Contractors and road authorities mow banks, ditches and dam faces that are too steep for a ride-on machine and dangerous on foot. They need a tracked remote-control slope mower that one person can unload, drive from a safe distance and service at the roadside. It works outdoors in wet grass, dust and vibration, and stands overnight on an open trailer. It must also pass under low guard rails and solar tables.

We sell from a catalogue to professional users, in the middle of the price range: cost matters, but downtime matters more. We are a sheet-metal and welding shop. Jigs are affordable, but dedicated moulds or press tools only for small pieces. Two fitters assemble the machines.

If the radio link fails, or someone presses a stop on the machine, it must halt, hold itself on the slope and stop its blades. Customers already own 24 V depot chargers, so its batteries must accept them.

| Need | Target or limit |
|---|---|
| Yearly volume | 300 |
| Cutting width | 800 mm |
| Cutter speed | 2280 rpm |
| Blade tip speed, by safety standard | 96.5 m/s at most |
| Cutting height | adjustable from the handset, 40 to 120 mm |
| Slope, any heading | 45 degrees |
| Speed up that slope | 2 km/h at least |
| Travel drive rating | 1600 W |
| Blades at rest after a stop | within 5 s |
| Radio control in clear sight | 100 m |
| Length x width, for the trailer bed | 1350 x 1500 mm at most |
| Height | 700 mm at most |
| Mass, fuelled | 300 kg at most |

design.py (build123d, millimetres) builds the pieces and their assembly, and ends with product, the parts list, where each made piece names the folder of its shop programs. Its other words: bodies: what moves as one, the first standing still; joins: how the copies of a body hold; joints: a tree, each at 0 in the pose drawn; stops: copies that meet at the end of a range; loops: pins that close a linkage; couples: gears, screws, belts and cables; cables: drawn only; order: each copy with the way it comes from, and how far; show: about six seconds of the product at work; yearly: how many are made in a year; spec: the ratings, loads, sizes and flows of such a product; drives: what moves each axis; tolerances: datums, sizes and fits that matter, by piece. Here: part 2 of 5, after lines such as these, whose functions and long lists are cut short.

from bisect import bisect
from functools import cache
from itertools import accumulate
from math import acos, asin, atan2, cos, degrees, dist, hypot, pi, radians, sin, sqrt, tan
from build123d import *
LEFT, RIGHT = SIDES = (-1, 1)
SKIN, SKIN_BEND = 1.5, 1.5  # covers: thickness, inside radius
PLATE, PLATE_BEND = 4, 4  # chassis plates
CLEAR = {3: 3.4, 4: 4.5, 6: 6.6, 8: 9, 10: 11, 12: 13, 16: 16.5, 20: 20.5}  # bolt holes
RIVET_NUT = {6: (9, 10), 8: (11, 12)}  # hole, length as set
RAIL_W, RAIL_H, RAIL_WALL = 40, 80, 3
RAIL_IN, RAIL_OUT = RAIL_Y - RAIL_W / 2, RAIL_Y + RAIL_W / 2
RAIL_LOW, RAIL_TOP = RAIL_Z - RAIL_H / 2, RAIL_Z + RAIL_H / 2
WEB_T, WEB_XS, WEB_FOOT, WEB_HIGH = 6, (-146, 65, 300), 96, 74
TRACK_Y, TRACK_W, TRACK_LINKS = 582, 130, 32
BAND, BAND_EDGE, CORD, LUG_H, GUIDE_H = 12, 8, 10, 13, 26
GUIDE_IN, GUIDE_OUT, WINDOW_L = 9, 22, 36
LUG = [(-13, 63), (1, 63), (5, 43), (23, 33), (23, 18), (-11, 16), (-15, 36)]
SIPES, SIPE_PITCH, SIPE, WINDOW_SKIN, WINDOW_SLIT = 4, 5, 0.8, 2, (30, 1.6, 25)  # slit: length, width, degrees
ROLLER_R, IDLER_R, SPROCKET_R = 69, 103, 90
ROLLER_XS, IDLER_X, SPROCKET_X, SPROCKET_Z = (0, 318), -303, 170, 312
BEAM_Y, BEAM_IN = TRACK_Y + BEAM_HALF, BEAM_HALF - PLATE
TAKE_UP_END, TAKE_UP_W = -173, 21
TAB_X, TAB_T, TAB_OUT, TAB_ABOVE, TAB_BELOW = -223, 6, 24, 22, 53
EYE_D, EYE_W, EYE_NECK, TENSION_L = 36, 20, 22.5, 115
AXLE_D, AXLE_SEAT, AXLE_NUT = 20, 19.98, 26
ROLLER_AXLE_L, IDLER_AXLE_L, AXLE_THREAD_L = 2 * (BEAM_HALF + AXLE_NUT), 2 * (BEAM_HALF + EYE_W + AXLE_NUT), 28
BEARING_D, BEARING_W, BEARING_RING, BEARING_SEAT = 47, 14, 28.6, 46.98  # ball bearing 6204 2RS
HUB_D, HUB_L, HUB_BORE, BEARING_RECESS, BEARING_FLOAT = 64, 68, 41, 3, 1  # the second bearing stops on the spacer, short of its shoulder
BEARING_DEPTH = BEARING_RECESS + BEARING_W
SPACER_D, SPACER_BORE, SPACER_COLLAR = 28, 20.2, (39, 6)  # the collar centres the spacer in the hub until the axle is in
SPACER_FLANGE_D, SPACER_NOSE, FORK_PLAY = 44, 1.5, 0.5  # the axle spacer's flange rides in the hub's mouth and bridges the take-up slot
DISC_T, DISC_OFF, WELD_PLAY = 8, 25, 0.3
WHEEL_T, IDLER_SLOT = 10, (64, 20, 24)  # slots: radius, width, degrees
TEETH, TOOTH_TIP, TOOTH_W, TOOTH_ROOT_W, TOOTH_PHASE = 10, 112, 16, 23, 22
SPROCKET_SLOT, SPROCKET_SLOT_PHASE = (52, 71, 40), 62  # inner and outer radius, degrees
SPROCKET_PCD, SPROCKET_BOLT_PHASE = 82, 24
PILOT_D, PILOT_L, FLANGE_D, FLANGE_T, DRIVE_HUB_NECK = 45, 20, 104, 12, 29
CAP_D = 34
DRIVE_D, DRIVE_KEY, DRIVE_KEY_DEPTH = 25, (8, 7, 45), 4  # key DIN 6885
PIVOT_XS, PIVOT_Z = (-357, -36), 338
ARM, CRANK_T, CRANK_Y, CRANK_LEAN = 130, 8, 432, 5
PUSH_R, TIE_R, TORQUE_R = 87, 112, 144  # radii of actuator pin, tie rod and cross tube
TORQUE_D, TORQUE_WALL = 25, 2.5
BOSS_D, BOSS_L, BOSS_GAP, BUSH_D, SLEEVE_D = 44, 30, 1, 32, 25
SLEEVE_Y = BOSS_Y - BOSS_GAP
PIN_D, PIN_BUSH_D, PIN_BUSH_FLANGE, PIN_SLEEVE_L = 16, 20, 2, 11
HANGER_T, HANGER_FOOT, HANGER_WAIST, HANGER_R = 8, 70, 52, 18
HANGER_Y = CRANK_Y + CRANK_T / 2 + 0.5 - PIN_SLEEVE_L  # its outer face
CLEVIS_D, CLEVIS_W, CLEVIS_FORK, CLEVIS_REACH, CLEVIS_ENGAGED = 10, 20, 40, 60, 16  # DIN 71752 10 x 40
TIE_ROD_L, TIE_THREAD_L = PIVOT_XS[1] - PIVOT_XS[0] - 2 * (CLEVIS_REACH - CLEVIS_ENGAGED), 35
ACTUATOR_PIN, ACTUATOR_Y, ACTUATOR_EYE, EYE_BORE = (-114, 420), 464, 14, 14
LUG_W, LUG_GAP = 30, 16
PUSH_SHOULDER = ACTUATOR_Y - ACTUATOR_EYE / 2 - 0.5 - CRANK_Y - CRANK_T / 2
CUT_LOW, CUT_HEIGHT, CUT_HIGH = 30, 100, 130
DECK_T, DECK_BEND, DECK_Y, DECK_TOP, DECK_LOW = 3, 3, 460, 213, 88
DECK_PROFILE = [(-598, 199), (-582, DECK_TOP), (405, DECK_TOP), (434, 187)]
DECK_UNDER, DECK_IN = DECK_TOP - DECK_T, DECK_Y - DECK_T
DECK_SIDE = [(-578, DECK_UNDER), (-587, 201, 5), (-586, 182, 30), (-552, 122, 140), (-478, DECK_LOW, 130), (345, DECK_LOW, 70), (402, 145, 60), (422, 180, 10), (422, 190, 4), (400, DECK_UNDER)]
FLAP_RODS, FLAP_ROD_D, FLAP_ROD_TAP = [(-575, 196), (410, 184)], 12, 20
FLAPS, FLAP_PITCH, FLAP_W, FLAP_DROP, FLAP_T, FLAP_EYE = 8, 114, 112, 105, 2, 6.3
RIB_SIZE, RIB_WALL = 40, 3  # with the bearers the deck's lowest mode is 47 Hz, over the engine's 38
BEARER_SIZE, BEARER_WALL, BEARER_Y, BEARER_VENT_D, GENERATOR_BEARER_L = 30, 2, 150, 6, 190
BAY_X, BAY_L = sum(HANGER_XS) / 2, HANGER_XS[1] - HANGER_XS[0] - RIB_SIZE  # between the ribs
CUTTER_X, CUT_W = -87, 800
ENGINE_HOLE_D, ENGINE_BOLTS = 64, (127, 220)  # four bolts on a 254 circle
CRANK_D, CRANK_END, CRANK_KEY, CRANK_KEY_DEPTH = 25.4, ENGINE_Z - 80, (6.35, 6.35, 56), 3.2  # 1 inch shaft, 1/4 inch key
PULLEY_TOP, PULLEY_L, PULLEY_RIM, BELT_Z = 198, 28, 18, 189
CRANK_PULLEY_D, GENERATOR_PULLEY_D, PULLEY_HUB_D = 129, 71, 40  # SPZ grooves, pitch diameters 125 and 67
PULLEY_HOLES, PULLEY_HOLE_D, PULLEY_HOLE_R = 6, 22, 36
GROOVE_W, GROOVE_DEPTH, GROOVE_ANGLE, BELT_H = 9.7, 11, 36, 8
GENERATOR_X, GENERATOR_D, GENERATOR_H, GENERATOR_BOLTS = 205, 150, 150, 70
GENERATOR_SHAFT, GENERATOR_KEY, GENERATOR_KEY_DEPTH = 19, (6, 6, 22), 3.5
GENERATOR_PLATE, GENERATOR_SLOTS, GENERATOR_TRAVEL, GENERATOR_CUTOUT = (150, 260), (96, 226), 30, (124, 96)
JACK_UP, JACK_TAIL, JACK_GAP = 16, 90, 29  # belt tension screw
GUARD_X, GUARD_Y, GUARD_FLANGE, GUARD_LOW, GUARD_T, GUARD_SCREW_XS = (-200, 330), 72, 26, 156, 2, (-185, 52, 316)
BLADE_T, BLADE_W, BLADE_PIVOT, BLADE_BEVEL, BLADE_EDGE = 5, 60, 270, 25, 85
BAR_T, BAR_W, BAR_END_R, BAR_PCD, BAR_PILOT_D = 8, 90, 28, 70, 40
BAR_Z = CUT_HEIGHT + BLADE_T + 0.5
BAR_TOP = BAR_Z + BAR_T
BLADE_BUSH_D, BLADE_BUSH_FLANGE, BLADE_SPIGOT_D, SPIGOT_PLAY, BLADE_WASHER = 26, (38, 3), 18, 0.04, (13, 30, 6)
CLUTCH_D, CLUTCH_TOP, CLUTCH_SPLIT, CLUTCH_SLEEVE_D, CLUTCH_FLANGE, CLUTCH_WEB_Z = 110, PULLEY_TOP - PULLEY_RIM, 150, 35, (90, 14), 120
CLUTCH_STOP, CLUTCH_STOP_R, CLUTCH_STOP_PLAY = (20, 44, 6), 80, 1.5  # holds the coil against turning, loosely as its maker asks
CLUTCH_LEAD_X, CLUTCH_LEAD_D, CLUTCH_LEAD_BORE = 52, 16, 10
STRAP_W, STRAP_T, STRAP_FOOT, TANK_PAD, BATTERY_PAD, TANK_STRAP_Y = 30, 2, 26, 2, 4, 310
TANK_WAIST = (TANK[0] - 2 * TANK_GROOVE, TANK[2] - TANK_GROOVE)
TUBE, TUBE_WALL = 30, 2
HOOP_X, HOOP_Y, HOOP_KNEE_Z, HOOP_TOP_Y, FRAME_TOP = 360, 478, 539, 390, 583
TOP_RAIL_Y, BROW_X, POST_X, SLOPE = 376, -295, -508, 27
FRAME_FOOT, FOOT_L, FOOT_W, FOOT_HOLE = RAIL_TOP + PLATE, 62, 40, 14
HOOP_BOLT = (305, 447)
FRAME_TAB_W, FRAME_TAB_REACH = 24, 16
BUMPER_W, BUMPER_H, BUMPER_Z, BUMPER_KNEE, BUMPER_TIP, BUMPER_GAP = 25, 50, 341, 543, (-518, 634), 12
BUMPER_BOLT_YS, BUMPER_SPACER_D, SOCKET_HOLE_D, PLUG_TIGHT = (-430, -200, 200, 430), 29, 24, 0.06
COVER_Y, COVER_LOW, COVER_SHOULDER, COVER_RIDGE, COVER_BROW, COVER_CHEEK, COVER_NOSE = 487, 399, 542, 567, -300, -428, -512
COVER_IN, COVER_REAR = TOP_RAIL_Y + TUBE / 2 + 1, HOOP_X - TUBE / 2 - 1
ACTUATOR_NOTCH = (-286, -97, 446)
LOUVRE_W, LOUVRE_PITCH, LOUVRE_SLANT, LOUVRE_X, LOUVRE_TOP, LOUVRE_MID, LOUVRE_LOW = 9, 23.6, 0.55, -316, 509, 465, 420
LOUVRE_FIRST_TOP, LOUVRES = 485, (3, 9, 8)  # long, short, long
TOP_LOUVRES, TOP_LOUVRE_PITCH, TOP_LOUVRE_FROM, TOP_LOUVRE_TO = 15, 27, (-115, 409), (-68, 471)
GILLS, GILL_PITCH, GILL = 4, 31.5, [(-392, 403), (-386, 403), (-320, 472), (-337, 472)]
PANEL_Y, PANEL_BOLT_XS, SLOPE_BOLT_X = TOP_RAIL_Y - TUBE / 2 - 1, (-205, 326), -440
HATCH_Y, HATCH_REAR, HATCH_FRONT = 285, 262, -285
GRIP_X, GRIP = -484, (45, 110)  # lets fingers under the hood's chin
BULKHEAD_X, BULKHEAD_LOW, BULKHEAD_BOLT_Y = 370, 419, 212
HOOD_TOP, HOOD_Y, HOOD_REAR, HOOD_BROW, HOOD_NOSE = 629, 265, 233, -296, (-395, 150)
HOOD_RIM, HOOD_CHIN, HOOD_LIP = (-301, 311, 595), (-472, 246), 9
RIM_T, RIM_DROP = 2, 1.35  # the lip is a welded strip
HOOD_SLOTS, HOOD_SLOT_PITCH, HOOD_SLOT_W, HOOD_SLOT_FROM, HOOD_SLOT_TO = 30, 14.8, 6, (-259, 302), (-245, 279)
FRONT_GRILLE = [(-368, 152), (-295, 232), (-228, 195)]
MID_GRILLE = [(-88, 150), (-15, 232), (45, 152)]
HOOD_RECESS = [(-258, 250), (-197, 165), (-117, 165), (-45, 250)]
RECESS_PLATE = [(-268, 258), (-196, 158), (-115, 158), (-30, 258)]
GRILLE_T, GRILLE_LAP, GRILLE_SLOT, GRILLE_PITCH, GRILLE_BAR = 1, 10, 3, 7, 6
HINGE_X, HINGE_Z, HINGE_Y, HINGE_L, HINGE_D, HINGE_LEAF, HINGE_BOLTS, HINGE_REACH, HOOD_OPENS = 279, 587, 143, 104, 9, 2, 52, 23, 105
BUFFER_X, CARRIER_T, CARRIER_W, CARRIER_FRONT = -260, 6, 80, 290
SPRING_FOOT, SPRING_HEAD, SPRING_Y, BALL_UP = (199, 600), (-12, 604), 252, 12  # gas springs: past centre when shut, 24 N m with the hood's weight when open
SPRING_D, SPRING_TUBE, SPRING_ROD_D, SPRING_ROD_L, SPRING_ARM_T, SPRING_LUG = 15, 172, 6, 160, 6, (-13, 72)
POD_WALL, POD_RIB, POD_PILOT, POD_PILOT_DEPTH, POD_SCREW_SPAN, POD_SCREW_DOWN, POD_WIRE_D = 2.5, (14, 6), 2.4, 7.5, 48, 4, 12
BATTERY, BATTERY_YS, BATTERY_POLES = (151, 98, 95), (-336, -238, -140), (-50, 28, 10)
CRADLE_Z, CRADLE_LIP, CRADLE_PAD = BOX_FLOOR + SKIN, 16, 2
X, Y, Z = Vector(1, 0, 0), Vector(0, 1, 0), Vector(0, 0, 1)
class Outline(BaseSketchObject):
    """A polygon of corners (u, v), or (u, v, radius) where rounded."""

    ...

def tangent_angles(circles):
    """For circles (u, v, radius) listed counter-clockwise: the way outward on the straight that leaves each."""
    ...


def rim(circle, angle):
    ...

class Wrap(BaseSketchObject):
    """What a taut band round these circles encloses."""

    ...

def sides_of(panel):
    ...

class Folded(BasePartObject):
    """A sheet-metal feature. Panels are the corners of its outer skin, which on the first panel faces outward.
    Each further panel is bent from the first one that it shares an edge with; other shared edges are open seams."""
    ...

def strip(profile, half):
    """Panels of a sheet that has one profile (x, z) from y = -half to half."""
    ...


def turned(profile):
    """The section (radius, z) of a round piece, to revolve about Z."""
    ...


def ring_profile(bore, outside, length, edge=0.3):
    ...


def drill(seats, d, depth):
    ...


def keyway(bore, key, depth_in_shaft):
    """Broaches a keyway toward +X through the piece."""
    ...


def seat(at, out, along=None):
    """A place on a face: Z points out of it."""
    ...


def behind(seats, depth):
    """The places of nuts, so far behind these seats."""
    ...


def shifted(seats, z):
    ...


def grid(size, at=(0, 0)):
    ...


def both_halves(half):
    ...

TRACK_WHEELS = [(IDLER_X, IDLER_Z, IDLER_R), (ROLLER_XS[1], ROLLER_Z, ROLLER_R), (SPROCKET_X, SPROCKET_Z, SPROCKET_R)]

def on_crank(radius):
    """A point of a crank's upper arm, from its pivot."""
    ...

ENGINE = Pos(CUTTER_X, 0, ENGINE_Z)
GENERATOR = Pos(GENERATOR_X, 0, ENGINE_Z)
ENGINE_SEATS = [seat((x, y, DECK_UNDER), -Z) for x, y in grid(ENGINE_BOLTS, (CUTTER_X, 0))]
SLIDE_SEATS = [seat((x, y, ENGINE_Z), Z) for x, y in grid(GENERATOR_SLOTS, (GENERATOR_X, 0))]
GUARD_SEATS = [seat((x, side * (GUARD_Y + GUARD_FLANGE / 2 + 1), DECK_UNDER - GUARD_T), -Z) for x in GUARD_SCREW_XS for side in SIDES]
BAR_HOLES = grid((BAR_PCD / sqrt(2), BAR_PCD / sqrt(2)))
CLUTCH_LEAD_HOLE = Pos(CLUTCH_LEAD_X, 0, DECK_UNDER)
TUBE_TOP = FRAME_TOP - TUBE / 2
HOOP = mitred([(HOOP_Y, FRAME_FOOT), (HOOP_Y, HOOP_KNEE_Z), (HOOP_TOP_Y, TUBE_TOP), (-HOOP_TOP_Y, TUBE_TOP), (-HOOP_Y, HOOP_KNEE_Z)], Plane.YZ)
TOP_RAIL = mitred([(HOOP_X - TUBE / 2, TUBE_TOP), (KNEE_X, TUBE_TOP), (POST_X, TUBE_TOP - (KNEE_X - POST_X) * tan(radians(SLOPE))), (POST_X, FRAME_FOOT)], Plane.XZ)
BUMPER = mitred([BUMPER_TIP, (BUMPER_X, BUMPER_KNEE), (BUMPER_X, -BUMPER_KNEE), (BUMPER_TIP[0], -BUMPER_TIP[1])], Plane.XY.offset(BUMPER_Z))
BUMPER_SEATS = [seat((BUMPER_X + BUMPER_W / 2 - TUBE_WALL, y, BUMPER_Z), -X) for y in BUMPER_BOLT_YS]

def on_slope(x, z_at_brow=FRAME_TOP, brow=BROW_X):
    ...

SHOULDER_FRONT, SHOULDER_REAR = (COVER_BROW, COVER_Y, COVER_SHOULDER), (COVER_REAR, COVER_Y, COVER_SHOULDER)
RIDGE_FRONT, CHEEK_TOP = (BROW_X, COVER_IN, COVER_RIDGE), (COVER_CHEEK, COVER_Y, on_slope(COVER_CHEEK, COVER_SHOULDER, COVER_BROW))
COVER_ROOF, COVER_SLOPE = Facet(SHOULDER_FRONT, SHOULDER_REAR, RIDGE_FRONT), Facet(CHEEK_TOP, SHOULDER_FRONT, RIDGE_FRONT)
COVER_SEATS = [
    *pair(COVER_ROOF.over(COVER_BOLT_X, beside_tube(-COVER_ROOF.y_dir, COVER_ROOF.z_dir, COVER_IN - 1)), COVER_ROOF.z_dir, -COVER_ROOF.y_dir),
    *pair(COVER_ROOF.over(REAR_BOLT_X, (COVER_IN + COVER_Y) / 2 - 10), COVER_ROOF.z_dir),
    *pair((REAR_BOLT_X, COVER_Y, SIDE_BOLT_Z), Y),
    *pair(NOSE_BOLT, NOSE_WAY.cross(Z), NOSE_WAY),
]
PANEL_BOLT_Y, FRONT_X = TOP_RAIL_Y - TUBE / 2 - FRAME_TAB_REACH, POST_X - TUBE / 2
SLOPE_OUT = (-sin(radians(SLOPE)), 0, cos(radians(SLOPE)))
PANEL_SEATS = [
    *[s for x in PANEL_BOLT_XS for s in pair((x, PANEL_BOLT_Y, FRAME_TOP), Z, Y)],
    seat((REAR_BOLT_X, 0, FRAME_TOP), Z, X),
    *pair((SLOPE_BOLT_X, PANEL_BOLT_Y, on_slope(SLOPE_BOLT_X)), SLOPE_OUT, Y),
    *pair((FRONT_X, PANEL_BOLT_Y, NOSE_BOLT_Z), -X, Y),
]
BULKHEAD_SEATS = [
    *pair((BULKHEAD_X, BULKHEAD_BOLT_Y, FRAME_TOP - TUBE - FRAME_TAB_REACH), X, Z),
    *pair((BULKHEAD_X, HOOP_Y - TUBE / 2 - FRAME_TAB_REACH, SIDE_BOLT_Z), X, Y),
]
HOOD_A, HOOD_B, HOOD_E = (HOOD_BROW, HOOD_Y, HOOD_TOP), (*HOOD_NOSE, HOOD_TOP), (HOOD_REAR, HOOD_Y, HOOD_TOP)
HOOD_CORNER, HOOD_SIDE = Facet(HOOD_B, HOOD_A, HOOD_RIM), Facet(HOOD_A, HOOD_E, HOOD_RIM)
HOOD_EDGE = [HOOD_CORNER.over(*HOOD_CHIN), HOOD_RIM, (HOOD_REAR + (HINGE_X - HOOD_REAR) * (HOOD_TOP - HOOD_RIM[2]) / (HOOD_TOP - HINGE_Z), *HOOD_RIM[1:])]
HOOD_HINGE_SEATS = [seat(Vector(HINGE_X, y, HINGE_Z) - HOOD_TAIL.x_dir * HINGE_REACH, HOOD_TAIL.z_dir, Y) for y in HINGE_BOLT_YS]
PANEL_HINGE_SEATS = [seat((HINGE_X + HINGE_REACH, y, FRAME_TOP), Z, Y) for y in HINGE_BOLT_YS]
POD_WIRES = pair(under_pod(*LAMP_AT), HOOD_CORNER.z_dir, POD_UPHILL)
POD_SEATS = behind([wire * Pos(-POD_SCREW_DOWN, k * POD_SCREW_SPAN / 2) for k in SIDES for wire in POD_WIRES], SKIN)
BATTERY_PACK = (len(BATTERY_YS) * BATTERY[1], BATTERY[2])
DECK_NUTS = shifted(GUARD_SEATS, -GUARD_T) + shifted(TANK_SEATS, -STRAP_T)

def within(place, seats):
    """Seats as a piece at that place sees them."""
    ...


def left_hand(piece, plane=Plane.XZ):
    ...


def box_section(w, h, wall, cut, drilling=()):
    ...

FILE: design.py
def make_web():
    with BuildPart() as web:
        with BuildSketch():
            Outline((6, 0), (WEB_FOOT, 0), (WEB_FOOT, 8, 4), (10, WEB_HIGH, 4), (0, WEB_HIGH), (0, 6))
        extrude(amount=WEB_T)
    return web.part


def make_tension_tab():
    tongue = TAKE_UP_W / 2 - WELD_PLAY / 2
    with BuildPart() as tab:
        with BuildSketch():
            Outline((0, -TAB_BELOW), (8, -TAB_BELOW, 4), (TAB_OUT, -10, 10), (TAB_OUT, TAB_ABOVE, 12), (0, TAB_ABOVE), (0, tongue), (-PLATE, tongue), (-PLATE, -tongue), (0, -tongue))
            with Locations((EYE_W / 2, 0)):
                Circle(CLEAR[12] / 2, mode=Mode.SUBTRACT)
        extrude(amount=TAB_T)
    return tab.part


def make_actuator_lug():
    with BuildPart() as lug:
        with BuildSketch():
            foot = RAIL_TOP - ACTUATOR_PIN[1]
            Outline((-LUG_W / 2, foot), (LUG_W / 2, foot), (LUG_W / 2, LUG_W / 2, 12), (-LUG_W / 2, LUG_W / 2, 12))
            Circle(CLEVIS_D / 2 + 0.15, mode=Mode.SUBTRACT)
        extrude(amount=PLATE)
    return lug.part


# ---------------------------------------------------------------- running gear
def track_links():
    """The places of the windows along the band's inside, X along it and Y outward; one lies on a sprocket tooth."""
    angles, runs = tangent_angles(TRACK_WHEELS), []
    for k, wheel in enumerate(TRACK_WHEELS):
        sweep, following = (angles[k] - angles[k - 1]) % (2 * pi), TRACK_WHEELS[(k + 1) % 3]
        runs.append((sweep * (wheel[2] + CORD), wheel, angles[k - 1], 1))
        runs.append(((rim(following, angles[k]) - rim(wheel, angles[k])).length, wheel, angles[k], 0))
    starts = [0, *accumulate(run[0] for run in runs)]
    tooth = starts[4] + (radians(TOOTH_PHASE + 540 / TEETH) - angles[1]) % (2 * pi) * (SPROCKET_R + CORD)
    places = []
    for half_link in range(2 * TRACK_LINKS):
        s = (tooth + (half_link + 1) * starts[-1] / TRACK_LINKS / 2) % starts[-1]
        k = bisect(starts, s) - 1
        _, wheel, angle, curved = runs[k]
        angle += curved * (s - starts[k]) / (wheel[2] + CORD)
        places.append(Pos(rim(wheel, angle)) * Rot(0, 0, degrees(angle) - 90) * Pos((curved - 1) * (s - starts[k]), 0))
    return places[0::2], places[1::2]


def make_track():
    """Rubber track on steel cords, 130 wide, 32 links of 63. A slit skin shuts each window until a tooth pushes it open."""
    windows, cores = track_links()
    with BuildPart() as lugs:
        with BuildSketch(Plane.ZX.offset(BAND - 3)):
            Outline(*[(across, along) for along, across in LUG])
        extrude(amount=LUG_H + 3, taper=10)
        with Locations(*[(0, BAND + LUG_H, GUIDE_OUT + k * SIPE_PITCH) for k in range(SIPES)]):
            Box(2 * WINDOW_L, 2 * SIPE, SIPE, mode=Mode.SUBTRACT)
        with BuildSketch(Plane.XY.offset(GUIDE_IN)):
            Outline((-18, 3), (-8, -GUIDE_H, 4), (8, -GUIDE_H, 4), (18, 3))
        extrude(amount=GUIDE_OUT - GUIDE_IN)
        mirror(about=Plane.XY)
    with BuildPart() as pocket:
        Box(WINDOW_L, 2 * (BAND - WINDOW_SKIN), 2 * GUIDE_IN - 2)
        with Locations(*[Rot(0, side * WINDOW_SLIT[2], 0) for side in SIDES]):
            Box(WINDOW_SLIT[0], 4 * BAND, WINDOW_SLIT[1])
    pushed_open = [w for w in windows if dist(tuple(w.position)[:2], (SPROCKET_X, SPROCKET_Z)) < TOOTH_TIP + BAND]
    with BuildPart() as track:
        with BuildSketch():
            Wrap(*TRACK_WHEELS, grow=BAND)
            Wrap(*TRACK_WHEELS, mode=Mode.SUBTRACT)
        extrude(amount=TRACK_W / 2, both=True)
        for side in SIDES:
            with BuildSketch(Plane.XY.offset(side * (BEAM_IN - 1))):
                Wrap(*TRACK_WHEELS)
            with BuildSketch(Plane.XY.offset(side * TRACK_W / 2)):
                Wrap(*TRACK_WHEELS, grow=BAND - BAND_EDGE)
            loft(ruled=True, mode=Mode.SUBTRACT)
        with Locations(*windows):
            add(pocket.part, mode=Mode.SUBTRACT)
        with Locations(*pushed_open):
            Box(WINDOW_L, 4 * BAND, 2 * GUIDE_IN - 2, mode=Mode.SUBTRACT)
        with Locations(*cores):
            add(lugs.part)
        split(bisect_by=Plane.XZ, keep=Keep.BOTTOM)
    return track.part


HUB_PROFILE = [(BEARING_D / 2 + 0.5, 0), (HUB_D / 2 - 1, 0), (HUB_D / 2, 1), (HUB_D / 2, HUB_L - 1), (HUB_D / 2 - 1, HUB_L), (BEARING_D / 2 + 0.5, HUB_L), (BEARING_SEAT / 2, HUB_L - 0.5),
               (BEARING_SEAT / 2, HUB_L - BEARING_DEPTH), (HUB_BORE / 2, HUB_L - BEARING_DEPTH),
               (HUB_BORE / 2, BEARING_DEPTH + BEARING_FLOAT), (BEARING_SEAT / 2, BEARING_DEPTH + BEARING_FLOAT), (BEARING_SEAT / 2, 0.5)]
DRIVE_HUB_PROFILE = [(DRIVE_D / 2 + 0.5, -FLANGE_T - DRIVE_HUB_NECK), (PILOT_D / 2 - 1, -FLANGE_T - DRIVE_HUB_NECK), (PILOT_D / 2, 1 - FLANGE_T - DRIVE_HUB_NECK), (PILOT_D / 2, -FLANGE_T),
                     (FLANGE_D / 2 - 1, -FLANGE_T), (FLANGE_D / 2, 1 - FLANGE_T), (FLANGE_D / 2, -1), (FLANGE_D / 2 - 1, 0), (PILOT_D / 2, 0), (PILOT_D / 2, PILOT_L - 2), (PILOT_D / 2 - 2, PILOT_L),
                     (DRIVE_D / 2 + 0.5, PILOT_L), (DRIVE_D / 2, PILOT_L - 0.5), (DRIVE_D / 2, 0.5 - FLANGE_T - DRIVE_HUB_NECK)]
BEARING_SPACER_L, AXLE_SPACER_L = HUB_L - 2 * BEARING_DEPTH, BEAM_IN - FORK_PLAY / 2 - HUB_L / 2 + BEARING_RECESS
HALF_SPACER = [(SPACER_BORE / 2, 0.3), (SPACER_BORE / 2 + 0.3, 0), (SPACER_D / 2 - 0.3, 0), (SPACER_D / 2, 0.3), (SPACER_D / 2, (BEARING_SPACER_L - SPACER_COLLAR[1]) / 2),
               (SPACER_COLLAR[0] / 2, (BEARING_SPACER_L - SPACER_COLLAR[1]) / 2)]
BEARING_SPACER_PROFILE = [*HALF_SPACER, *[(r, BEARING_SPACER_L - z) for r, z in HALF_SPACER[::-1]]]
AXLE_SPACER_PROFILE = [*HALF_SPACER[:2], (SPACER_FLANGE_D / 2 - 1, 0), (SPACER_FLANGE_D / 2, 1), (SPACER_FLANGE_D / 2, AXLE_SPACER_L - SPACER_NOSE), (SPACER_D / 2, AXLE_SPACER_L - SPACER_NOSE),
                       *[(r, AXLE_SPACER_L - z) for r, z in HALF_SPACER[3::-1]]]


def round_piece(profile):
    with BuildPart() as piece:
        revolve(turned(profile), Axis.Z)
    return piece.part


def rod_profile(d, length, edge):
    return [(0, 0), (d / 2 - edge, 0), (d / 2, edge), (d / 2, length - edge), (d / 2 - edge, length), (0, length)]


def make_wheel_hub():
    return round_piece(HUB_PROFILE)


def make_bearing_spacer():
    return round_piece(BEARING_SPACER_PROFILE)


def make_axle_spacer():
    return round_piece(AXLE_SPACER_PROFILE)


def make_roller_axle():
    return round_piece(rod_profile(AXLE_SEAT, ROLLER_AXLE_L, 1.8))


def make_idler_axle():
    return round_piece(rod_profile(AXLE_SEAT, IDLER_AXLE_L, 1.8))


def make_tension_eye():
    with BuildPart() as eye:
        with BuildSketch():
            Circle(EYE_D / 2)
            RectangleRounded(EYE_NECK, EYE_W, 1.5, align=(Align.MIN, Align.CENTER))
            Circle(CLEAR[20] / 2, mode=Mode.SUBTRACT)
        extrude(amount=EYE_W)
        drill([seat((EYE_NECK, 0, EYE_W / 2), X)], 12, EYE_NECK)
    return eye.part


def make_roller_disc():
    with BuildPart() as disc:
        with BuildSketch():
            Circle(ROLLER_R)
            Circle((HUB_D + WELD_PLAY) / 2, mode=Mode.SUBTRACT)
        extrude(amount=DISC_T)
    return disc.part


def make_idler_disc():
    radius, width, sweep = IDLER_SLOT
    with BuildPart() as disc:
        with BuildSketch():
            Circle(IDLER_R)
            Circle((HUB_D + WELD_PLAY) / 2, mode=Mode.SUBTRACT)
            with PolarLocations(0, 5, start_angle=50):
                SlotArc(Edge.make_circle(radius + width / 2, start_angle=0, end_angle=sweep), width, mode=Mode.SUBTRACT)
        extrude(amount=WHEEL_T)
    return disc.part


def make_sprocket():
    inner, outer, sweep = SPROCKET_SLOT
    with BuildSketch() as window:
        Circle(outer)
        Circle(inner, mode=Mode.SUBTRACT)
        Outline((0, 0), *[(2 * outer, k * 2 * outer * tan(radians(sweep / 2))) for k in SIDES], mode=Mode.INTERSECT)
        fillet(window.vertices(), 5)
    with BuildPart() as sprocket:
        with BuildSketch() as blank:
            Circle(SPROCKET_R)
            with PolarLocations(0, TEETH, start_angle=TOOTH_PHASE):
                Outline((SPROCKET_R - 3, -TOOTH_ROOT_W / 2), (TOOTH_TIP, -TOOTH_W / 2, 7), (TOOTH_TIP, TOOTH_W / 2, 7), (SPROCKET_R - 3, TOOTH_ROOT_W / 2))
            fillet([v for v in blank.vertices() if abs(hypot(v.X, v.Y) - SPROCKET_R) < 0.01 and abs(v.Y) > 0.01], 6)
            with PolarLocations(0, 5, start_angle=SPROCKET_SLOT_PHASE):
                add(window.sketch, mode=Mode.SUBTRACT)
            with PolarLocations(SPROCKET_PCD / 2, 4, start_angle=SPROCKET_BOLT_PHASE):
                Circle(CLEAR[10] / 2, mode=Mode.SUBTRACT)
            Circle((PILOT_D + WELD_PLAY) / 2, mode=Mode.SUBTRACT)
        extrude(amount=WHEEL_T)
    return sprocket.part


def make_sprocket_hub():
    with BuildPart() as hub:
        revolve(turned(DRIVE_HUB_PROFILE), Axis.Z)
        keyway(DRIVE_D, DRIVE_KEY, DRIVE_KEY_DEPTH)
        with PolarLocations(SPROCKET_PCD / 2, 4):
            Hole(10 / 2)
    return hub.part


def make_hub_cap():
    with BuildPart() as cap:
        with BuildSketch():
            Circle(CAP_D / 2)
            Circle(CLEAR[10] / 2, mode=Mode.SUBTRACT)
        extrude(amount=PLATE)
    return cap.part


# ---------------------------------------------------------------- lift
BOSS_PROFILE = ring_profile(BUSH_D, BOSS_D, BOSS_L, 0.5)
PIVOT_SLEEVE_PROFILE = ring_profile(CLEAR[16], SLEEVE_D - 0.08, RAIL_OUT - RAIL_WALL - SLEEVE_Y)
HANGER_SLEEVE_PROFILE = ring_profile(10.2, PIN_D - 0.08, PIN_SLEEVE_L)
PUSH_SLEEVE_PROFILE = [(5.1, 0), (9.7, 0), (10, 0.3), (10, PUSH_SHOULDER - 0.3), (9.7, PUSH_SHOULDER), (EYE_BORE / 2 - 0.05, PUSH_SHOULDER), (EYE_BORE / 2 - 0.05, PUSH_SHOULDER + ACTUATOR_EYE + 0.7),
                       (EYE_BORE / 2 - 0.35, PUSH_SHOULDER + ACTUATOR_EYE + 1), (5.1, PUSH_SHOULDER + ACTUATOR_EYE + 1)]


def crank(top, holes):
    """A bell crank: its lower arm carries the deck, its upper arm ends in the circle top."""
    with BuildPart() as plate:
        with BuildSketch() as blank:
            Wrap((0, 0, BOSS_D / 2 + 9), (ARM, 0, HANGER_R))
            Wrap((0, 0, BOSS_D / 2 + 9), top)
            fillet([v for v in blank.vertices() if 10 < v.X < 40 and 10 < v.Y < 40], 25)
            Circle((BOSS_D + WELD_PLAY) / 2, mode=Mode.SUBTRACT)
        extrude(amount=CRANK_T)
        for at, d in [((ARM, 0), PIN_BUSH_D), (on_crank(TIE_R), CLEVIS_D), *holes]:
            drill([Pos(*at)], d, CRANK_T)
    return plate.part


def make_front_crank():
    return crank((*on_crank(TORQUE_R), 17), [(on_crank(PUSH_R), CLEAR[10]), (on_crank(TORQUE_R), TORQUE_D - 2 * TORQUE_WALL - 6)])


def make_rear_crank():
    return crank((*on_crank(TIE_R), 13), [])


def make_crank_boss():
    return round_piece(BOSS_PROFILE)


def make_cross_tube():
    with BuildPart() as tube:
        with BuildSketch():
            Circle(TORQUE_D / 2)
            Circle(TORQUE_D / 2 - TORQUE_WALL, mode=Mode.SUBTRACT)
        extrude(amount=2 * CRANK_Y - CRANK_T)
    return tube.part


def make_pivot_sleeve():
    return round_piece(PIVOT_SLEEVE_PROFILE)


def make_hanger_sleeve():
    return round_piece(HANGER_SLEEVE_PROFILE)


def make_actuator_sleeve():
    return round_piece(PUSH_SLEEVE_PROFILE)


def make_tie_rod():
    return round_piece(rod_profile(CLEVIS_D, TIE_ROD_L, 1))


def make_deck_hanger():
    foot, rib = DECK_TOP - PIVOT_Z, DECK_TOP + RIB_SIZE - PIVOT_Z
    with BuildPart() as hanger:
        with BuildSketch():
            half = [(HANGER_FOOT / 2, foot), (HANGER_FOOT / 2, foot + 8, 4), (HANGER_WAIST / 2, rib + 2, 20), (HANGER_R, rib + 20, 20), (HANGER_R, HANGER_R, 15)]
            Outline(*half, *[(-c[0], *c[1:]) for c in half[::-1]])
            Circle(CLEAR[10] / 2, mode=Mode.SUBTRACT)
            with Locations((0, foot + RIB_SIZE / 2)):
                Circle(4, mode=Mode.SUBTRACT)  # vents the rib
        extrude(amount=HANGER_T)
    return hanger.part


# ---------------------------------------------------------------- deck and cutter
RIB_CUT, ENGINE_BEARER_CUT, GENERATOR_BEARER_CUT = (2 * (HANGER_Y - HANGER_T), 0, 0), (BAY_L, 0, 0), (GENERATOR_BEARER_L, 0, 0)
BEARER_DRILLING = [([seat((BAY_L / 2, BEARER_SIZE / 2, 0), Y)], BEARER_VENT_D)]


def make_deck_top():
    panels = strip(DECK_PROFILE, DECK_Y)
    with BuildPart() as deck:
        Folded(DECK_T, DECK_BEND, Z, panels[1], panels[0], panels[2])
        drill([ENGINE], ENGINE_HOLE_D, 10)
        drill(ENGINE_SEATS, CLEAR[10], 10)
        drill(SLIDE_SEATS, CLEAR[8], 10)
        drill(DECK_NUTS, RIVET_NUT[6][0], DECK_T)
        drill([CLUTCH_LEAD_HOLE], CLUTCH_LEAD_D, DECK_T)
        with BuildSketch(Plane(GENERATOR)):
            RectangleRounded(*GENERATOR_CUTOUT, 10)
            with Locations((CUTTER_X - CLUTCH_STOP_R - GENERATOR_X, 0)):
                Rectangle(CLUTCH_STOP[0] + WELD_PLAY, CLUTCH_STOP[2] + WELD_PLAY)
        extrude(amount=-10, mode=Mode.SUBTRACT)
    return deck.part


def make_deck_side():
    with BuildPart() as side:
        with BuildSketch():
            Outline(*DECK_SIDE)
            with Locations(*FLAP_RODS):
                Circle(CLEAR[8] / 2, mode=Mode.SUBTRACT)
        extrude(amount=DECK_T)
    return side.part


def make_deck_rib():
    return box_section(RIB_SIZE, RIB_SIZE, RIB_WALL, RIB_CUT)


def make_engine_bearer():
    return box_section(BEARER_SIZE, BEARER_SIZE, BEARER_WALL, ENGINE_BEARER_CUT, BEARER_DRILLING)


def make_generator_bearer():
    return box_section(BEARER_SIZE, BEARER_SIZE, BEARER_WALL, GENERATOR_BEARER_CUT)


def make_engine_plate():
    """Fills the bay between the bearers and the ribs, whose round corners it reaches under."""
    with BuildPart() as plate:
        with BuildSketch():
            with Locations((BAY_X - CUTTER_X, 0)):
                RectangleRounded(BAY_L + 0.6, 2 * BEARER_Y - BEARER_SIZE, 10)
            Circle(ENGINE_HOLE_D / 2, mode=Mode.SUBTRACT)
            with Locations(*grid(ENGINE_BOLTS)):
                Circle(CLEAR[10] / 2, mode=Mode.SUBTRACT)
            with Locations(*[(s.position.X - CUTTER_X, s.position.Y) for s in GUARD_SEATS[:4]]):
                Circle(7, mode=Mode.SUBTRACT)  # clears the rivet nuts
            with Locations((CLUTCH_LEAD_X - CUTTER_X, 0)):
                Circle(CLUTCH_LEAD_D / 2 + 4, mode=Mode.SUBTRACT)
        extrude(amount=PLATE)
    return plate.part


def make_clutch_stop():
    """Its tongue sits in a slot of the deck."""
    width, drop, thickness = CLUTCH_STOP
    with BuildPart() as stop:
        with BuildSketch():
            half = [(width / 2, -drop, 5), (width / 2, -10, 4), (width / 2 + 8, -4), (width / 2 + 8, 0), (width / 2, 0), (width / 2, DECK_T - 0.5)]
            Outline(*half, *[(-c[0], *c[1:]) for c in half[::-1]])
        extrude(amount=thickness)
    return stop.part


def make_generator_plate():
    """Slides on the deck to tension the belt; the jack screw is nutted to its upturned tail."""
    half, wide = GENERATOR_PLATE[0] / 2, GENERATOR_PLATE[1] / 2
    tail = [(JACK_TAIL + PLATE, -25, 0), (JACK_TAIL + PLATE, 25, 0)]
    base = [(-half, -wide, 0), (half - 3, -wide, 0), *tail, (half - 3, wide, 0), (-half, wide, 0)]
    with BuildPart() as plate:
        Folded(PLATE, PLATE_BEND, -Z, base, [*tail, *[(x, y, PLATE + JACK_UP + 14) for x, y, _ in tail[::-1]]])
        with BuildSketch():
            Circle(20)
            with Locations(*grid((GENERATOR_BOLTS, GENERATOR_BOLTS))):
                Circle(CLEAR[8] / 2)
            with Locations(*grid(GENERATOR_SLOTS)):
                SlotCenterToCenter(GENERATOR_TRAVEL, CLEAR[8])
        extrude(amount=PLATE, mode=Mode.SUBTRACT)
        drill([seat((JACK_TAIL, 0, PLATE + JACK_UP), X)], CLEAR[8], PLATE)
    return plate.part


def make_jack_tab():
    with BuildPart() as tab:
        with BuildSketch():
            Outline((-20, -PLATE - JACK_UP), (20, -PLATE - JACK_UP), (14, 13, 5), (-14, 13, 5))
            with Locations((0, 10)):
                SlotCenterToCenter(20, CLEAR[8], rotation=90, mode=Mode.SUBTRACT)
        extrude(amount=PLATE)
    return tab.part


def make_belt_guard():
    (front, rear), top = GUARD_X, DECK_UNDER - GUARD_T
    floor = [(front, -GUARD_Y, GUARD_LOW), (rear, -GUARD_Y, GUARD_LOW), (rear, GUARD_Y, GUARD_LOW), (front, GUARD_Y, GUARD_LOW)]
    walls = [[a, b, (*b[:2], top), (*a[:2], top)] for a, b in sides_of(floor)]
    flanges = [[(x, side * y, top) for x, y in ((front, GUARD_Y), (rear, GUARD_Y), (rear, GUARD_Y + GUARD_FLANGE), (front, GUARD_Y + GUARD_FLANGE))] for side in SIDES]
    with BuildPart() as guard:
        Folded(GUARD_T, GUARD_T, -Z, floor, *walls, *flanges)
        drill([Pos(CUTTER_X, 0, GUARD_LOW)], CLUTCH_D + 6, GUARD_T)
        drill(GUARD_SEATS, CLEAR[6], GUARD_T)
    return guard.part

def pulley_profile(outside, bore, length):
    """What the length leaves under the rim is a hub."""
    r, middle, rim_low = outside / 2, length - PULLEY_RIM / 2, length - PULLEY_RIM
    root = GROOVE_W / 2 - GROOVE_DEPTH * tan(radians(GROOVE_ANGLE / 2))
    hub = [(PULLEY_HUB_D / 2 - 1, 0), (PULLEY_HUB_D / 2, 1), (PULLEY_HUB_D / 2, rim_low)] if rim_low else []
    return [(bore / 2 + 0.5, 0), *hub, (r - 0.5, rim_low), (r, rim_low + 0.5),
            (r, middle - GROOVE_W / 2), (r - GROOVE_DEPTH, middle - root), (r - GROOVE_DEPTH, middle + root), (r, middle + GROOVE_W / 2),
            (r, length - 0.5), (r - 0.5, length), (bore / 2 + 0.5, length), (bore / 2, length - 0.5), (bore / 2, 0.5)]


CRANK_PULLEY_PROFILE, GENERATOR_PULLEY_PROFILE = pulley_profile(CRANK_PULLEY_D, CRANK_D, PULLEY_RIM), pulley_profile(GENERATOR_PULLEY_D, GENERATOR_SHAFT, PULLEY_L)
PULLEY_HOLE_SEATS = [Rot(0, 0, 360 * (k + 0.5) / PULLEY_HOLES) * Pos(PULLEY_HOLE_R, 0, PULLEY_RIM) for k in range(PULLEY_HOLES)]
BLADE_BUSH_PROFILE = [(6.1, -BLADE_BUSH_FLANGE[1]), (BLADE_BUSH_FLANGE[0] / 2 - 0.5, -BLADE_BUSH_FLANGE[1]), (BLADE_BUSH_FLANGE[0] / 2, 0.5 - BLADE_BUSH_FLANGE[1]), (BLADE_BUSH_FLANGE[0] / 2, 0),
                      (BLADE_BUSH_D / 2, 0), (BLADE_BUSH_D / 2, BAR_Z - CUT_HEIGHT), ((BLADE_SPIGOT_D - SPIGOT_PLAY) / 2, BAR_Z - CUT_HEIGHT),
                      ((BLADE_SPIGOT_D - SPIGOT_PLAY) / 2, BAR_TOP - CUT_HEIGHT - 1.5), ((BLADE_SPIGOT_D - SPIGOT_PLAY) / 2 - 0.5, BAR_TOP - CUT_HEIGHT - 1), (6.1, BAR_TOP - CUT_HEIGHT - 1)]
BAR_BORES = {BAR_PILOT_D: [(0, 0)], BLADE_SPIGOT_D: [(side * BLADE_PIVOT, 0) for side in SIDES]}
BLADE_TIP = round(sqrt((CUT_W / 2) ** 2 - (BLADE_W / 2) ** 2)) - BLADE_PIVOT


def make_crank_pulley():
    """Of steel, for the centre bolt clamps it against the crank's shoulder."""
    with BuildPart() as pulley:
        revolve(turned(CRANK_PULLEY_PROFILE), Axis.Z)
        keyway(CRANK_D, CRANK_KEY, CRANK_KEY_DEPTH)
        drill(PULLEY_HOLE_SEATS, PULLEY_HOLE_D, PULLEY_RIM)
    return pulley.part


def make_generator_pulley():
    with BuildPart() as pulley:
        revolve(turned(GENERATOR_PULLEY_PROFILE), Axis.Z)
        keyway(GENERATOR_SHAFT, GENERATOR_KEY, GENERATOR_KEY_DEPTH)
    return pulley.part


def make_blade_bar(stock=0):
    """The clutch's spigot centres it, and the bushes' spigots sit in its ends. Stock is what the laser leaves in these bores."""
    with BuildPart() as bar:
        with BuildSketch():
            Wrap((-BLADE_PIVOT, 0, BAR_END_R), (0, 0, BAR_W / 2))
            Wrap((0, 0, BAR_W / 2), (BLADE_PIVOT, 0, BAR_END_R))
            for d, places in BAR_BORES.items():
                with Locations(*places):
                    Circle(d / 2 - stock, mode=Mode.SUBTRACT)
            with Locations(*BAR_HOLES):
                Circle(CLEAR[10] / 2, mode=Mode.SUBTRACT)
        extrude(amount=BAR_T)
    return bar.part


def make_blade():
    """A swinging blade, ground on both edges. The two are paired within 0.5 g, and the bar is balanced with them on a cone to G16."""
    half, run = BLADE_W / 2, BLADE_T / tan(radians(BLADE_BEVEL))
    shank, root = half - run - 1, BLADE_TIP - BLADE_EDGE
    with BuildPart() as blade:
        with BuildSketch():
            Outline((root - 12, -shank), (root, -half), (BLADE_TIP, -half), (BLADE_TIP, half), (root, half), (root - 12, shank), (0, shank), (0, -shank))
            Circle(BLADE_BUSH_D / 2 + 13)
            Circle((BLADE_BUSH_D + WELD_PLAY) / 2, mode=Mode.SUBTRACT)
        extrude(amount=BLADE_T)
        with BuildSketch(Plane.YZ.offset(root - 15)):
            for side in SIDES:
                Outline((side * half, 0), (side * half, BLADE_T), (side * (half - run), BLADE_T))
        extrude(amount=BLADE_EDGE + 15, mode=Mode.SUBTRACT)
    return blade.part


def make_blade_bush():
    return round_piece(BLADE_BUSH_PROFILE)


def make_flap():
    """Hangs on its rod by a curl of three quarters of a turn."""
    with BuildPart() as flap:
        with BuildSketch(Plane.XZ):
            Circle(FLAP_EYE + FLAP_T)
            Circle(FLAP_EYE, mode=Mode.SUBTRACT)
            Rectangle(20, 20, align=Align.MAX, mode=Mode.SUBTRACT)
            with Locations((-FLAP_EYE, 0)):
                Rectangle(FLAP_T, FLAP_DROP, align=Align.MAX)
        extrude(amount=FLAP_W / 2, both=True)
    return flap.part


def make_flap_rod():
    with BuildPart() as rod:
        Cylinder(FLAP_ROD_D / 2, 2 * DECK_IN)
        drill([Pos(0, 0, side * DECK_IN) for side in SIDES], 8, FLAP_ROD_TAP)
    return rod.part


def hat_strap(length, height, beside, above):
    """A strap over a block that stands on z = 0, with room beside and above it, and a foot and a hole at each end."""
    half, foot, top = length / 2 + beside + STRAP_T, length / 2 + STRAP_FOOT + 2, height + above + STRAP_T
    panels = strip([(-foot, STRAP_T), (-half, STRAP_T), (-half, top), (half, top), (half, STRAP_T), (foot, STRAP_T)], STRAP_W / 2)
    with BuildPart() as strap:
        Folded(STRAP_T, STRAP_T, Z, *[panels[k] for k in (2, 1, 3, 0, 4)])
        drill([Pos(end * (length / 2 + STRAP_FOOT - 8), 0) for end in SIDES], CLEAR[6], STRAP_T)
    return strap.part


def make_tank_strap():
    return hat_strap(*TANK_WAIST, 0.5, TANK_PAD)


def make_battery_strap():
    return hat_strap(*BATTERY_PACK, BATTERY_PAD, BATTERY_PAD)


def make_battery_cradle():
    half, bolts = BATTERY[0] / 2 + CRADLE_PAD + SKIN, BATTERY_PACK[0] / 2 + STRAP_FOOT - 8
    panels = strip([(-half, CRADLE_LIP), (-half, 0), (half, 0), (half, CRADLE_LIP)], bolts + 8)
    with BuildPart() as cradle:
        Folded(SKIN, SKIN_BEND, -Z, panels[1], panels[0], panels[2])
        drill([Pos(0, end * bolts) for end in SIDES], CLEAR[6], 2 * SKIN)
        with BuildSketch():
            with GridLocations(0, BATTERY[1], 1, len(BATTERY_YS)):
                RectangleRounded(BATTERY[0] - 40, BATTERY[1] - 30, 10)
        extrude(amount=SKIN, mode=Mode.SUBTRACT)
    return cradle.part


# ---------------------------------------------------------------- tube frame and bumper
BUMPER_DRILLING = [(within(BUMPER[1][0], behind(BUMPER_SEATS, TUBE_WALL)), CLEAR[8]), (within(BUMPER[1][0], shifted(BUMPER_SEATS, BUMPER_W - TUBE_WALL)), SOCKET_HOLE_D)]


def make_hoop_leg():
    return box_section(TUBE, TUBE, TUBE_WALL, HOOP[0][1])


def make_hoop_shoulder():
    return box_section(TUBE, TUBE, TUBE_WALL, HOOP[1][1])


def make_hoop_top():
    return box_section(TUBE, TUBE, TUBE_WALL, HOOP[2][1])


def make_top_rail():
    return box_section(TUBE, TUBE, TUBE_WALL, TOP_RAIL[0][1])


def make_nose_rail():
    return box_section(TUBE, TUBE, TUBE_WALL, TOP_RAIL[1][1])


def make_nose_post():
    return box_section(TUBE, TUBE, TUBE_WALL, TOP_RAIL[2][1])


def make_bumper_bar():
    return box_section(BUMPER_W, BUMPER_H, TUBE_WALL, BUMPER[1][1], BUMPER_DRILLING)


def make_bumper_wing():
    return box_section(BUMPER_W, BUMPER_H, TUBE_WALL, BUMPER[0][1])


BUMPER_SPACER_PROFILE = ring_profile(10, BUMPER_SPACER_D, BUMPER_GAP)


def make_bumper_spacer():
    return round_piece(BUMPER_SPACER_PROFILE)


def make_frame_foot():
    with BuildPart() as foot:
        with BuildSketch():
            Outline((-FOOT_HOLE, -FOOT_W / 2, 14), (FOOT_L - FOOT_HOLE, -FOOT_W / 2, 3), (FOOT_L - FOOT_HOLE, FOOT_W / 2, 3), (-FOOT_HOLE, FOOT_W / 2, 14))
            Circle(CLEAR[8] / 2, mode=Mode.SUBTRACT)
        extrude(amount=-PLATE)
    return foot.part


def make_hoop_foot():
    front, rear, outer = HOOP_X - TUBE / 2 - HOOP_BOLT[0], HOOP_X + TUBE / 2 - HOOP_BOLT[0], HOOP_Y + TUBE / 2 - HOOP_BOLT[1]
    with BuildPart() as foot:
        with BuildSketch():
            Outline((-FOOT_HOLE, -FOOT_HOLE, 12), (rear, -FOOT_HOLE, 4), (rear, outer, 4), (front, outer, 4), (front, FOOT_HOLE, 4), (-FOOT_HOLE, FOOT_HOLE, 12))
            Circle(CLEAR[8] / 2, mode=Mode.SUBTRACT)
        extrude(amount=PLATE / 2, both=True)
    return foot.part


def make_frame_tab():
    half = FRAME_TAB_W / 2
    with BuildPart() as tab:
        with BuildSketch():
            Outline((-half, -half, 8), (FRAME_TAB_REACH, -half), (FRAME_TAB_REACH, half), (-half, half, 8))
        extrude(amount=-PLATE)
        Hole(RIVET_NUT[8][0] / 2)
    return tab.part


def make_hinge_carrier():
    with BuildPart() as carrier:
        with BuildSketch():
            half = CARRIER_W / 2
            Outline((CARRIER_FRONT, -half, 8), (HOOP_X - TUBE / 2, -half), (HOOP_X - TUBE / 2, half), (CARRIER_FRONT, half, 8))
        extrude(amount=-CARRIER_T)
        drill([Pos(HINGE_X + HINGE_REACH, k * HINGE_BOLTS / 2) for k in SIDES], 6, CARRIER_T)
    return carrier.part


def make_spring_arm():
    """Reaches from the hoop under the top panel and up through its hatch."""
    (x, z), root, top, low = SPRING_FOOT, HOOP_X - TUBE / 2, FRAME_TOP - SKIN - 2, FRAME_TOP - TUBE + 2 * TUBE_WALL
    with BuildPart() as arm:
        with BuildSketch():
            Outline((root, low), (root, top), (x + 40, top, 10), (x + 8, z + 12, 8), (x - 12, z + 12, 10), (x - 12, z - 10, 10), (x + 26, low, 20))
            with Locations(SPRING_FOOT):
                Circle(CLEAR[8] / 2, mode=Mode.SUBTRACT)
        extrude(amount=SPRING_ARM_T)
    return arm.part


def make_spring_lug():
    (front, rear), top = SPRING_LUG, HOOD_TOP - SKIN - SPRING_HEAD[1]
    with BuildPart() as lug:
        with BuildSketch():
            Outline((front, top), (front, -12, 10), (10, -12, 10), (rear, top - 6, 4), (rear, top))
            Circle(CLEAR[8] / 2, mode=Mode.SUBTRACT)
        extrude(amount=PLATE)
    return lug.part


# ---------------------------------------------------------------- covers
def slanted_slot(a, b, width, radius=1.5):
    """A louvre from a to b, its ends cut along u."""
    Outline(*[(u + k * width / 2, v, radius) for (u, v), k in ((a, -1), (a, 1), (b, 1), (b, -1))])


@cache
def make_right_cover():
    cheek_low, nose_top = (COVER_CHEEK, COVER_Y, COVER_LOW), COVER_SLOPE.over(COVER_NOSE, COVER_IN)
    wall = [(COVER_REAR, COVER_Y, COVER_LOW), SHOULDER_REAR, SHOULDER_FRONT, CHEEK_TOP, cheek_low]
    roof = [SHOULDER_FRONT, SHOULDER_REAR, (COVER_REAR, COVER_IN, COVER_RIDGE), RIDGE_FRONT]
    slope = [CHEEK_TOP, SHOULDER_FRONT, RIDGE_FRONT, nose_top]
    nose = [cheek_low, CHEEK_TOP, nose_top, (COVER_NOSE, COVER_IN, COVER_LOW)]
    (front, rear, high), below = ACTUATOR_NOTCH, COVER_LOW - 1
    with BuildPart() as cover:
        Folded(SKIN, SKIN_BEND, Y, wall, roof, slope, nose)
        with BuildSketch(Plane.XZ.offset(-COVER_Y)):
            Outline((front, below), (rear, below), (rear, high, 12), (front, high, 12))
            for k in range(sum(LOUVRES)):
                low, top = LOUVRE_MID if 0 <= k - LOUVRES[0] < LOUVRES[1] else LOUVRE_LOW, LOUVRE_TOP if k else LOUVRE_FIRST_TOP
                slanted_slot(*[(LOUVRE_X + k * LOUVRE_PITCH - (LOUVRE_TOP - z) * LOUVRE_SLANT, z) for z in (low, top)], LOUVRE_W)
        extrude(amount=SKIN, mode=Mode.SUBTRACT)
        with BuildSketch(COVER_ROOF):
            with GridLocations(TOP_LOUVRE_PITCH, 0, TOP_LOUVRES, 1, align=Align.MIN):
                slanted_slot(COVER_ROOF.uv(*TOP_LOUVRE_FROM), COVER_ROOF.uv(*TOP_LOUVRE_TO), LOUVRE_W)
        extrude(amount=-SKIN, mode=Mode.SUBTRACT)
        with BuildSketch(COVER_SLOPE):
            for k in range(GILLS):
                Outline(*[(*COVER_SLOPE.uv(x - k * GILL_PITCH, y), 1) for x, y in GILL])
        extrude(amount=-SKIN, mode=Mode.SUBTRACT)
        drill(COVER_SEATS[1::2], CLEAR[8] + 1, 2 * SKIN)
    return cover.part


def make_left_cover():
    return left_hand(make_right_cover())


def make_top_panel():
    panels = strip([(COVER_REAR, FRAME_TOP), (BROW_X, FRAME_TOP), (FRONT_X, on_slope(FRONT_X)), (FRONT_X, COVER_LOW)], PANEL_Y)
    with BuildPart() as panel:
        Folded(SKIN, SKIN_BEND, Z, *panels)
        with BuildSketch(Plane.XY.offset(FRAME_TOP)):
            Outline(*[(x, y, 20) for x, y in both_halves([(HATCH_FRONT, HATCH_Y), (HATCH_REAR, HATCH_Y)])])
            with Locations(*[(HINGE_X + HINGE_D / 2 + 1.5, side * HINGE_Y) for side in SIDES]):
                RectangleRounded(40, HINGE_L + 3, 1, align=(Align.MAX, Align.CENTER))
        extrude(amount=-SKIN, mode=Mode.SUBTRACT)
        with BuildSketch(Plane(seat((GRIP_X, 0, on_slope(GRIP_X)), SLOPE_OUT, Y))):
            SlotOverall(*GRIP[::-1])
        extrude(amount=-SKIN, mode=Mode.SUBTRACT)
        drill(PANEL_SEATS, CLEAR[8] + 1, 2 * SKIN)
        drill(PANEL_HINGE_SEATS, CLEAR[6], 2 * SKIN)
    return panel.part


def make_bulkhead():
    inset = TUBE / 2 + 1
    with BuildPart() as bulkhead:
        with BuildSketch():
            half = [(HOOP_Y - inset, BULKHEAD_LOW, 2), (HOOP_Y - inset, HOOP_KNEE_Z - 12), (HOOP_TOP_Y - 3, TUBE_TOP - inset)]
            Outline(*half, *[(-c[0], *c[1:]) for c in half[::-1]])
            with Locations(*[(s.position.Y, s.position.Z) for s in BULKHEAD_SEATS]):
                Circle(CLEAR[8] / 2 + 0.5, mode=Mode.SUBTRACT)
        extrude(amount=-SKIN)
    return bulkhead.part


def image(corners):
    return [(x, -y, z) for x, y, z in corners]


def make_hood_rim():
    edge = [*image(HOOD_EDGE[::-1]), *HOOD_EDGE]
    panels = [[(x, y, z - drop) for (x, y, z), drop in ((a, RIM_DROP), (b, RIM_DROP), (b, HOOD_LIP), (a, HOOD_LIP))] for a, b in zip(edge, edge[1:])]
    with BuildPart() as rim_strip:
        Folded(RIM_T, RIM_T, -X, *[panels[k] for k in (2, 1, 3, 0, 4)])
    return rim_strip.part


def make_hood():
    chin, _, tail = HOOD_EDGE
    right = [[HOOD_E, HOOD_A, HOOD_RIM, tail], [HOOD_A, HOOD_B, chin, HOOD_RIM]]
    top, front, rear = [[*half, *image(half[::-1])] for half in ([HOOD_E, HOOD_A, HOOD_B], [HOOD_B, chin], [HOOD_E, tail])]
    with BuildPart() as hood:
        Folded(SKIN, SKIN_BEND, Z, top, front, rear, *right, *map(image, right))
        with BuildSketch(Plane.XY.offset(HOOD_TOP)):
            for opening in (both_halves(FRONT_GRILLE), both_halves(MID_GRILLE), HOOD_RECESS, [(x, -y) for x, y in HOOD_RECESS]):
                Outline(*[(x, y, 2) for x, y in opening])
        extrude(amount=-SKIN, mode=Mode.SUBTRACT)
        with BuildSketch(HOOD_SIDE, mode=Mode.PRIVATE) as slots:
            with GridLocations(HOOD_SLOT_PITCH, 0, HOOD_SLOTS, 1, align=Align.MIN):
                slanted_slot(HOOD_SIDE.uv(*HOOD_SLOT_FROM), HOOD_SIDE.uv(*HOOD_SLOT_TO), HOOD_SLOT_W, 2)
        vents = extrude(slots.sketch, -SKIN, mode=Mode.SUBTRACT)
        mirror(vents, Plane.XZ, mode=Mode.SUBTRACT)
        drill(HOOD_HINGE_SEATS, CLEAR[6], 2 * SKIN)
        drill(POD_SEATS, CLEAR[3], 2 * SKIN)
        drill(POD_WIRES, POD_WIRE_D, 2 * SKIN)
    return hood.part


def grille(half):
    """Slotted sheet, spot-welded under an opening of the hood."""
    (front, _), _, (rear, _) = half
    rows = int((rear - front) / GRILLE_PITCH)
    with BuildPart() as sheet:
        with BuildSketch():
            Outline(*both_halves(half))
            offset(amount=GRILLE_LAP)
            for side in SIDES:
                Outline(*[(x - 0.5, side * y) for x, y in RECESS_PLATE], mode=Mode.SUBTRACT)
            for row in range(rows):
                x = (front + rear) / 2 + (row - (rows - 1) / 2) * GRILLE_PITCH
                a, b = half[:2] if x < half[1][0] else half[1:]
                reach = round(a[1] + (b[1] - a[1]) * (x - a[0]) / (b[0] - a[0])) - 3
                for near, far in ((GRILLE_BAR / 2, 100 - GRILLE_BAR / 2), (100 + GRILLE_BAR / 2, reach)):
                    with Locations(*[(x, side * (near + far) / 2) for side in SIDES]):
                        SlotOverall(far - near, GRILLE_SLOT, rotation=90, mode=Mode.SUBTRACT)
        extrude(amount=-GRILLE_T)
    return sheet.part


def make_front_grille():
    return grille(FRONT_GRILLE)


def make_mid_grille():
    return grille(MID_GRILLE)


def make_recess_plate():
    with BuildPart() as plate:
        with BuildSketch():
            Outline(*[(*corner, 2) for corner in RECESS_PLATE])
        extrude(amount=-GRILLE_T)
    return plate.part


def drafted(outline, grow, *sections, mode=Mode.ADD):
    """A loft through an outline that each section (z, spread) widens by grow and its spread."""
    faces = []
    for z, spread in sections:
        with BuildSketch(Plane.XY.offset(z), mode=Mode.PRIVATE) as section:
            Outline(*outline)
            if grow + spread:
                offset(amount=grow + spread, kind=Kind.INTERSECTION)
        faces.append(section.sketch)
    loft(faces, ruled=True, mode=mode)
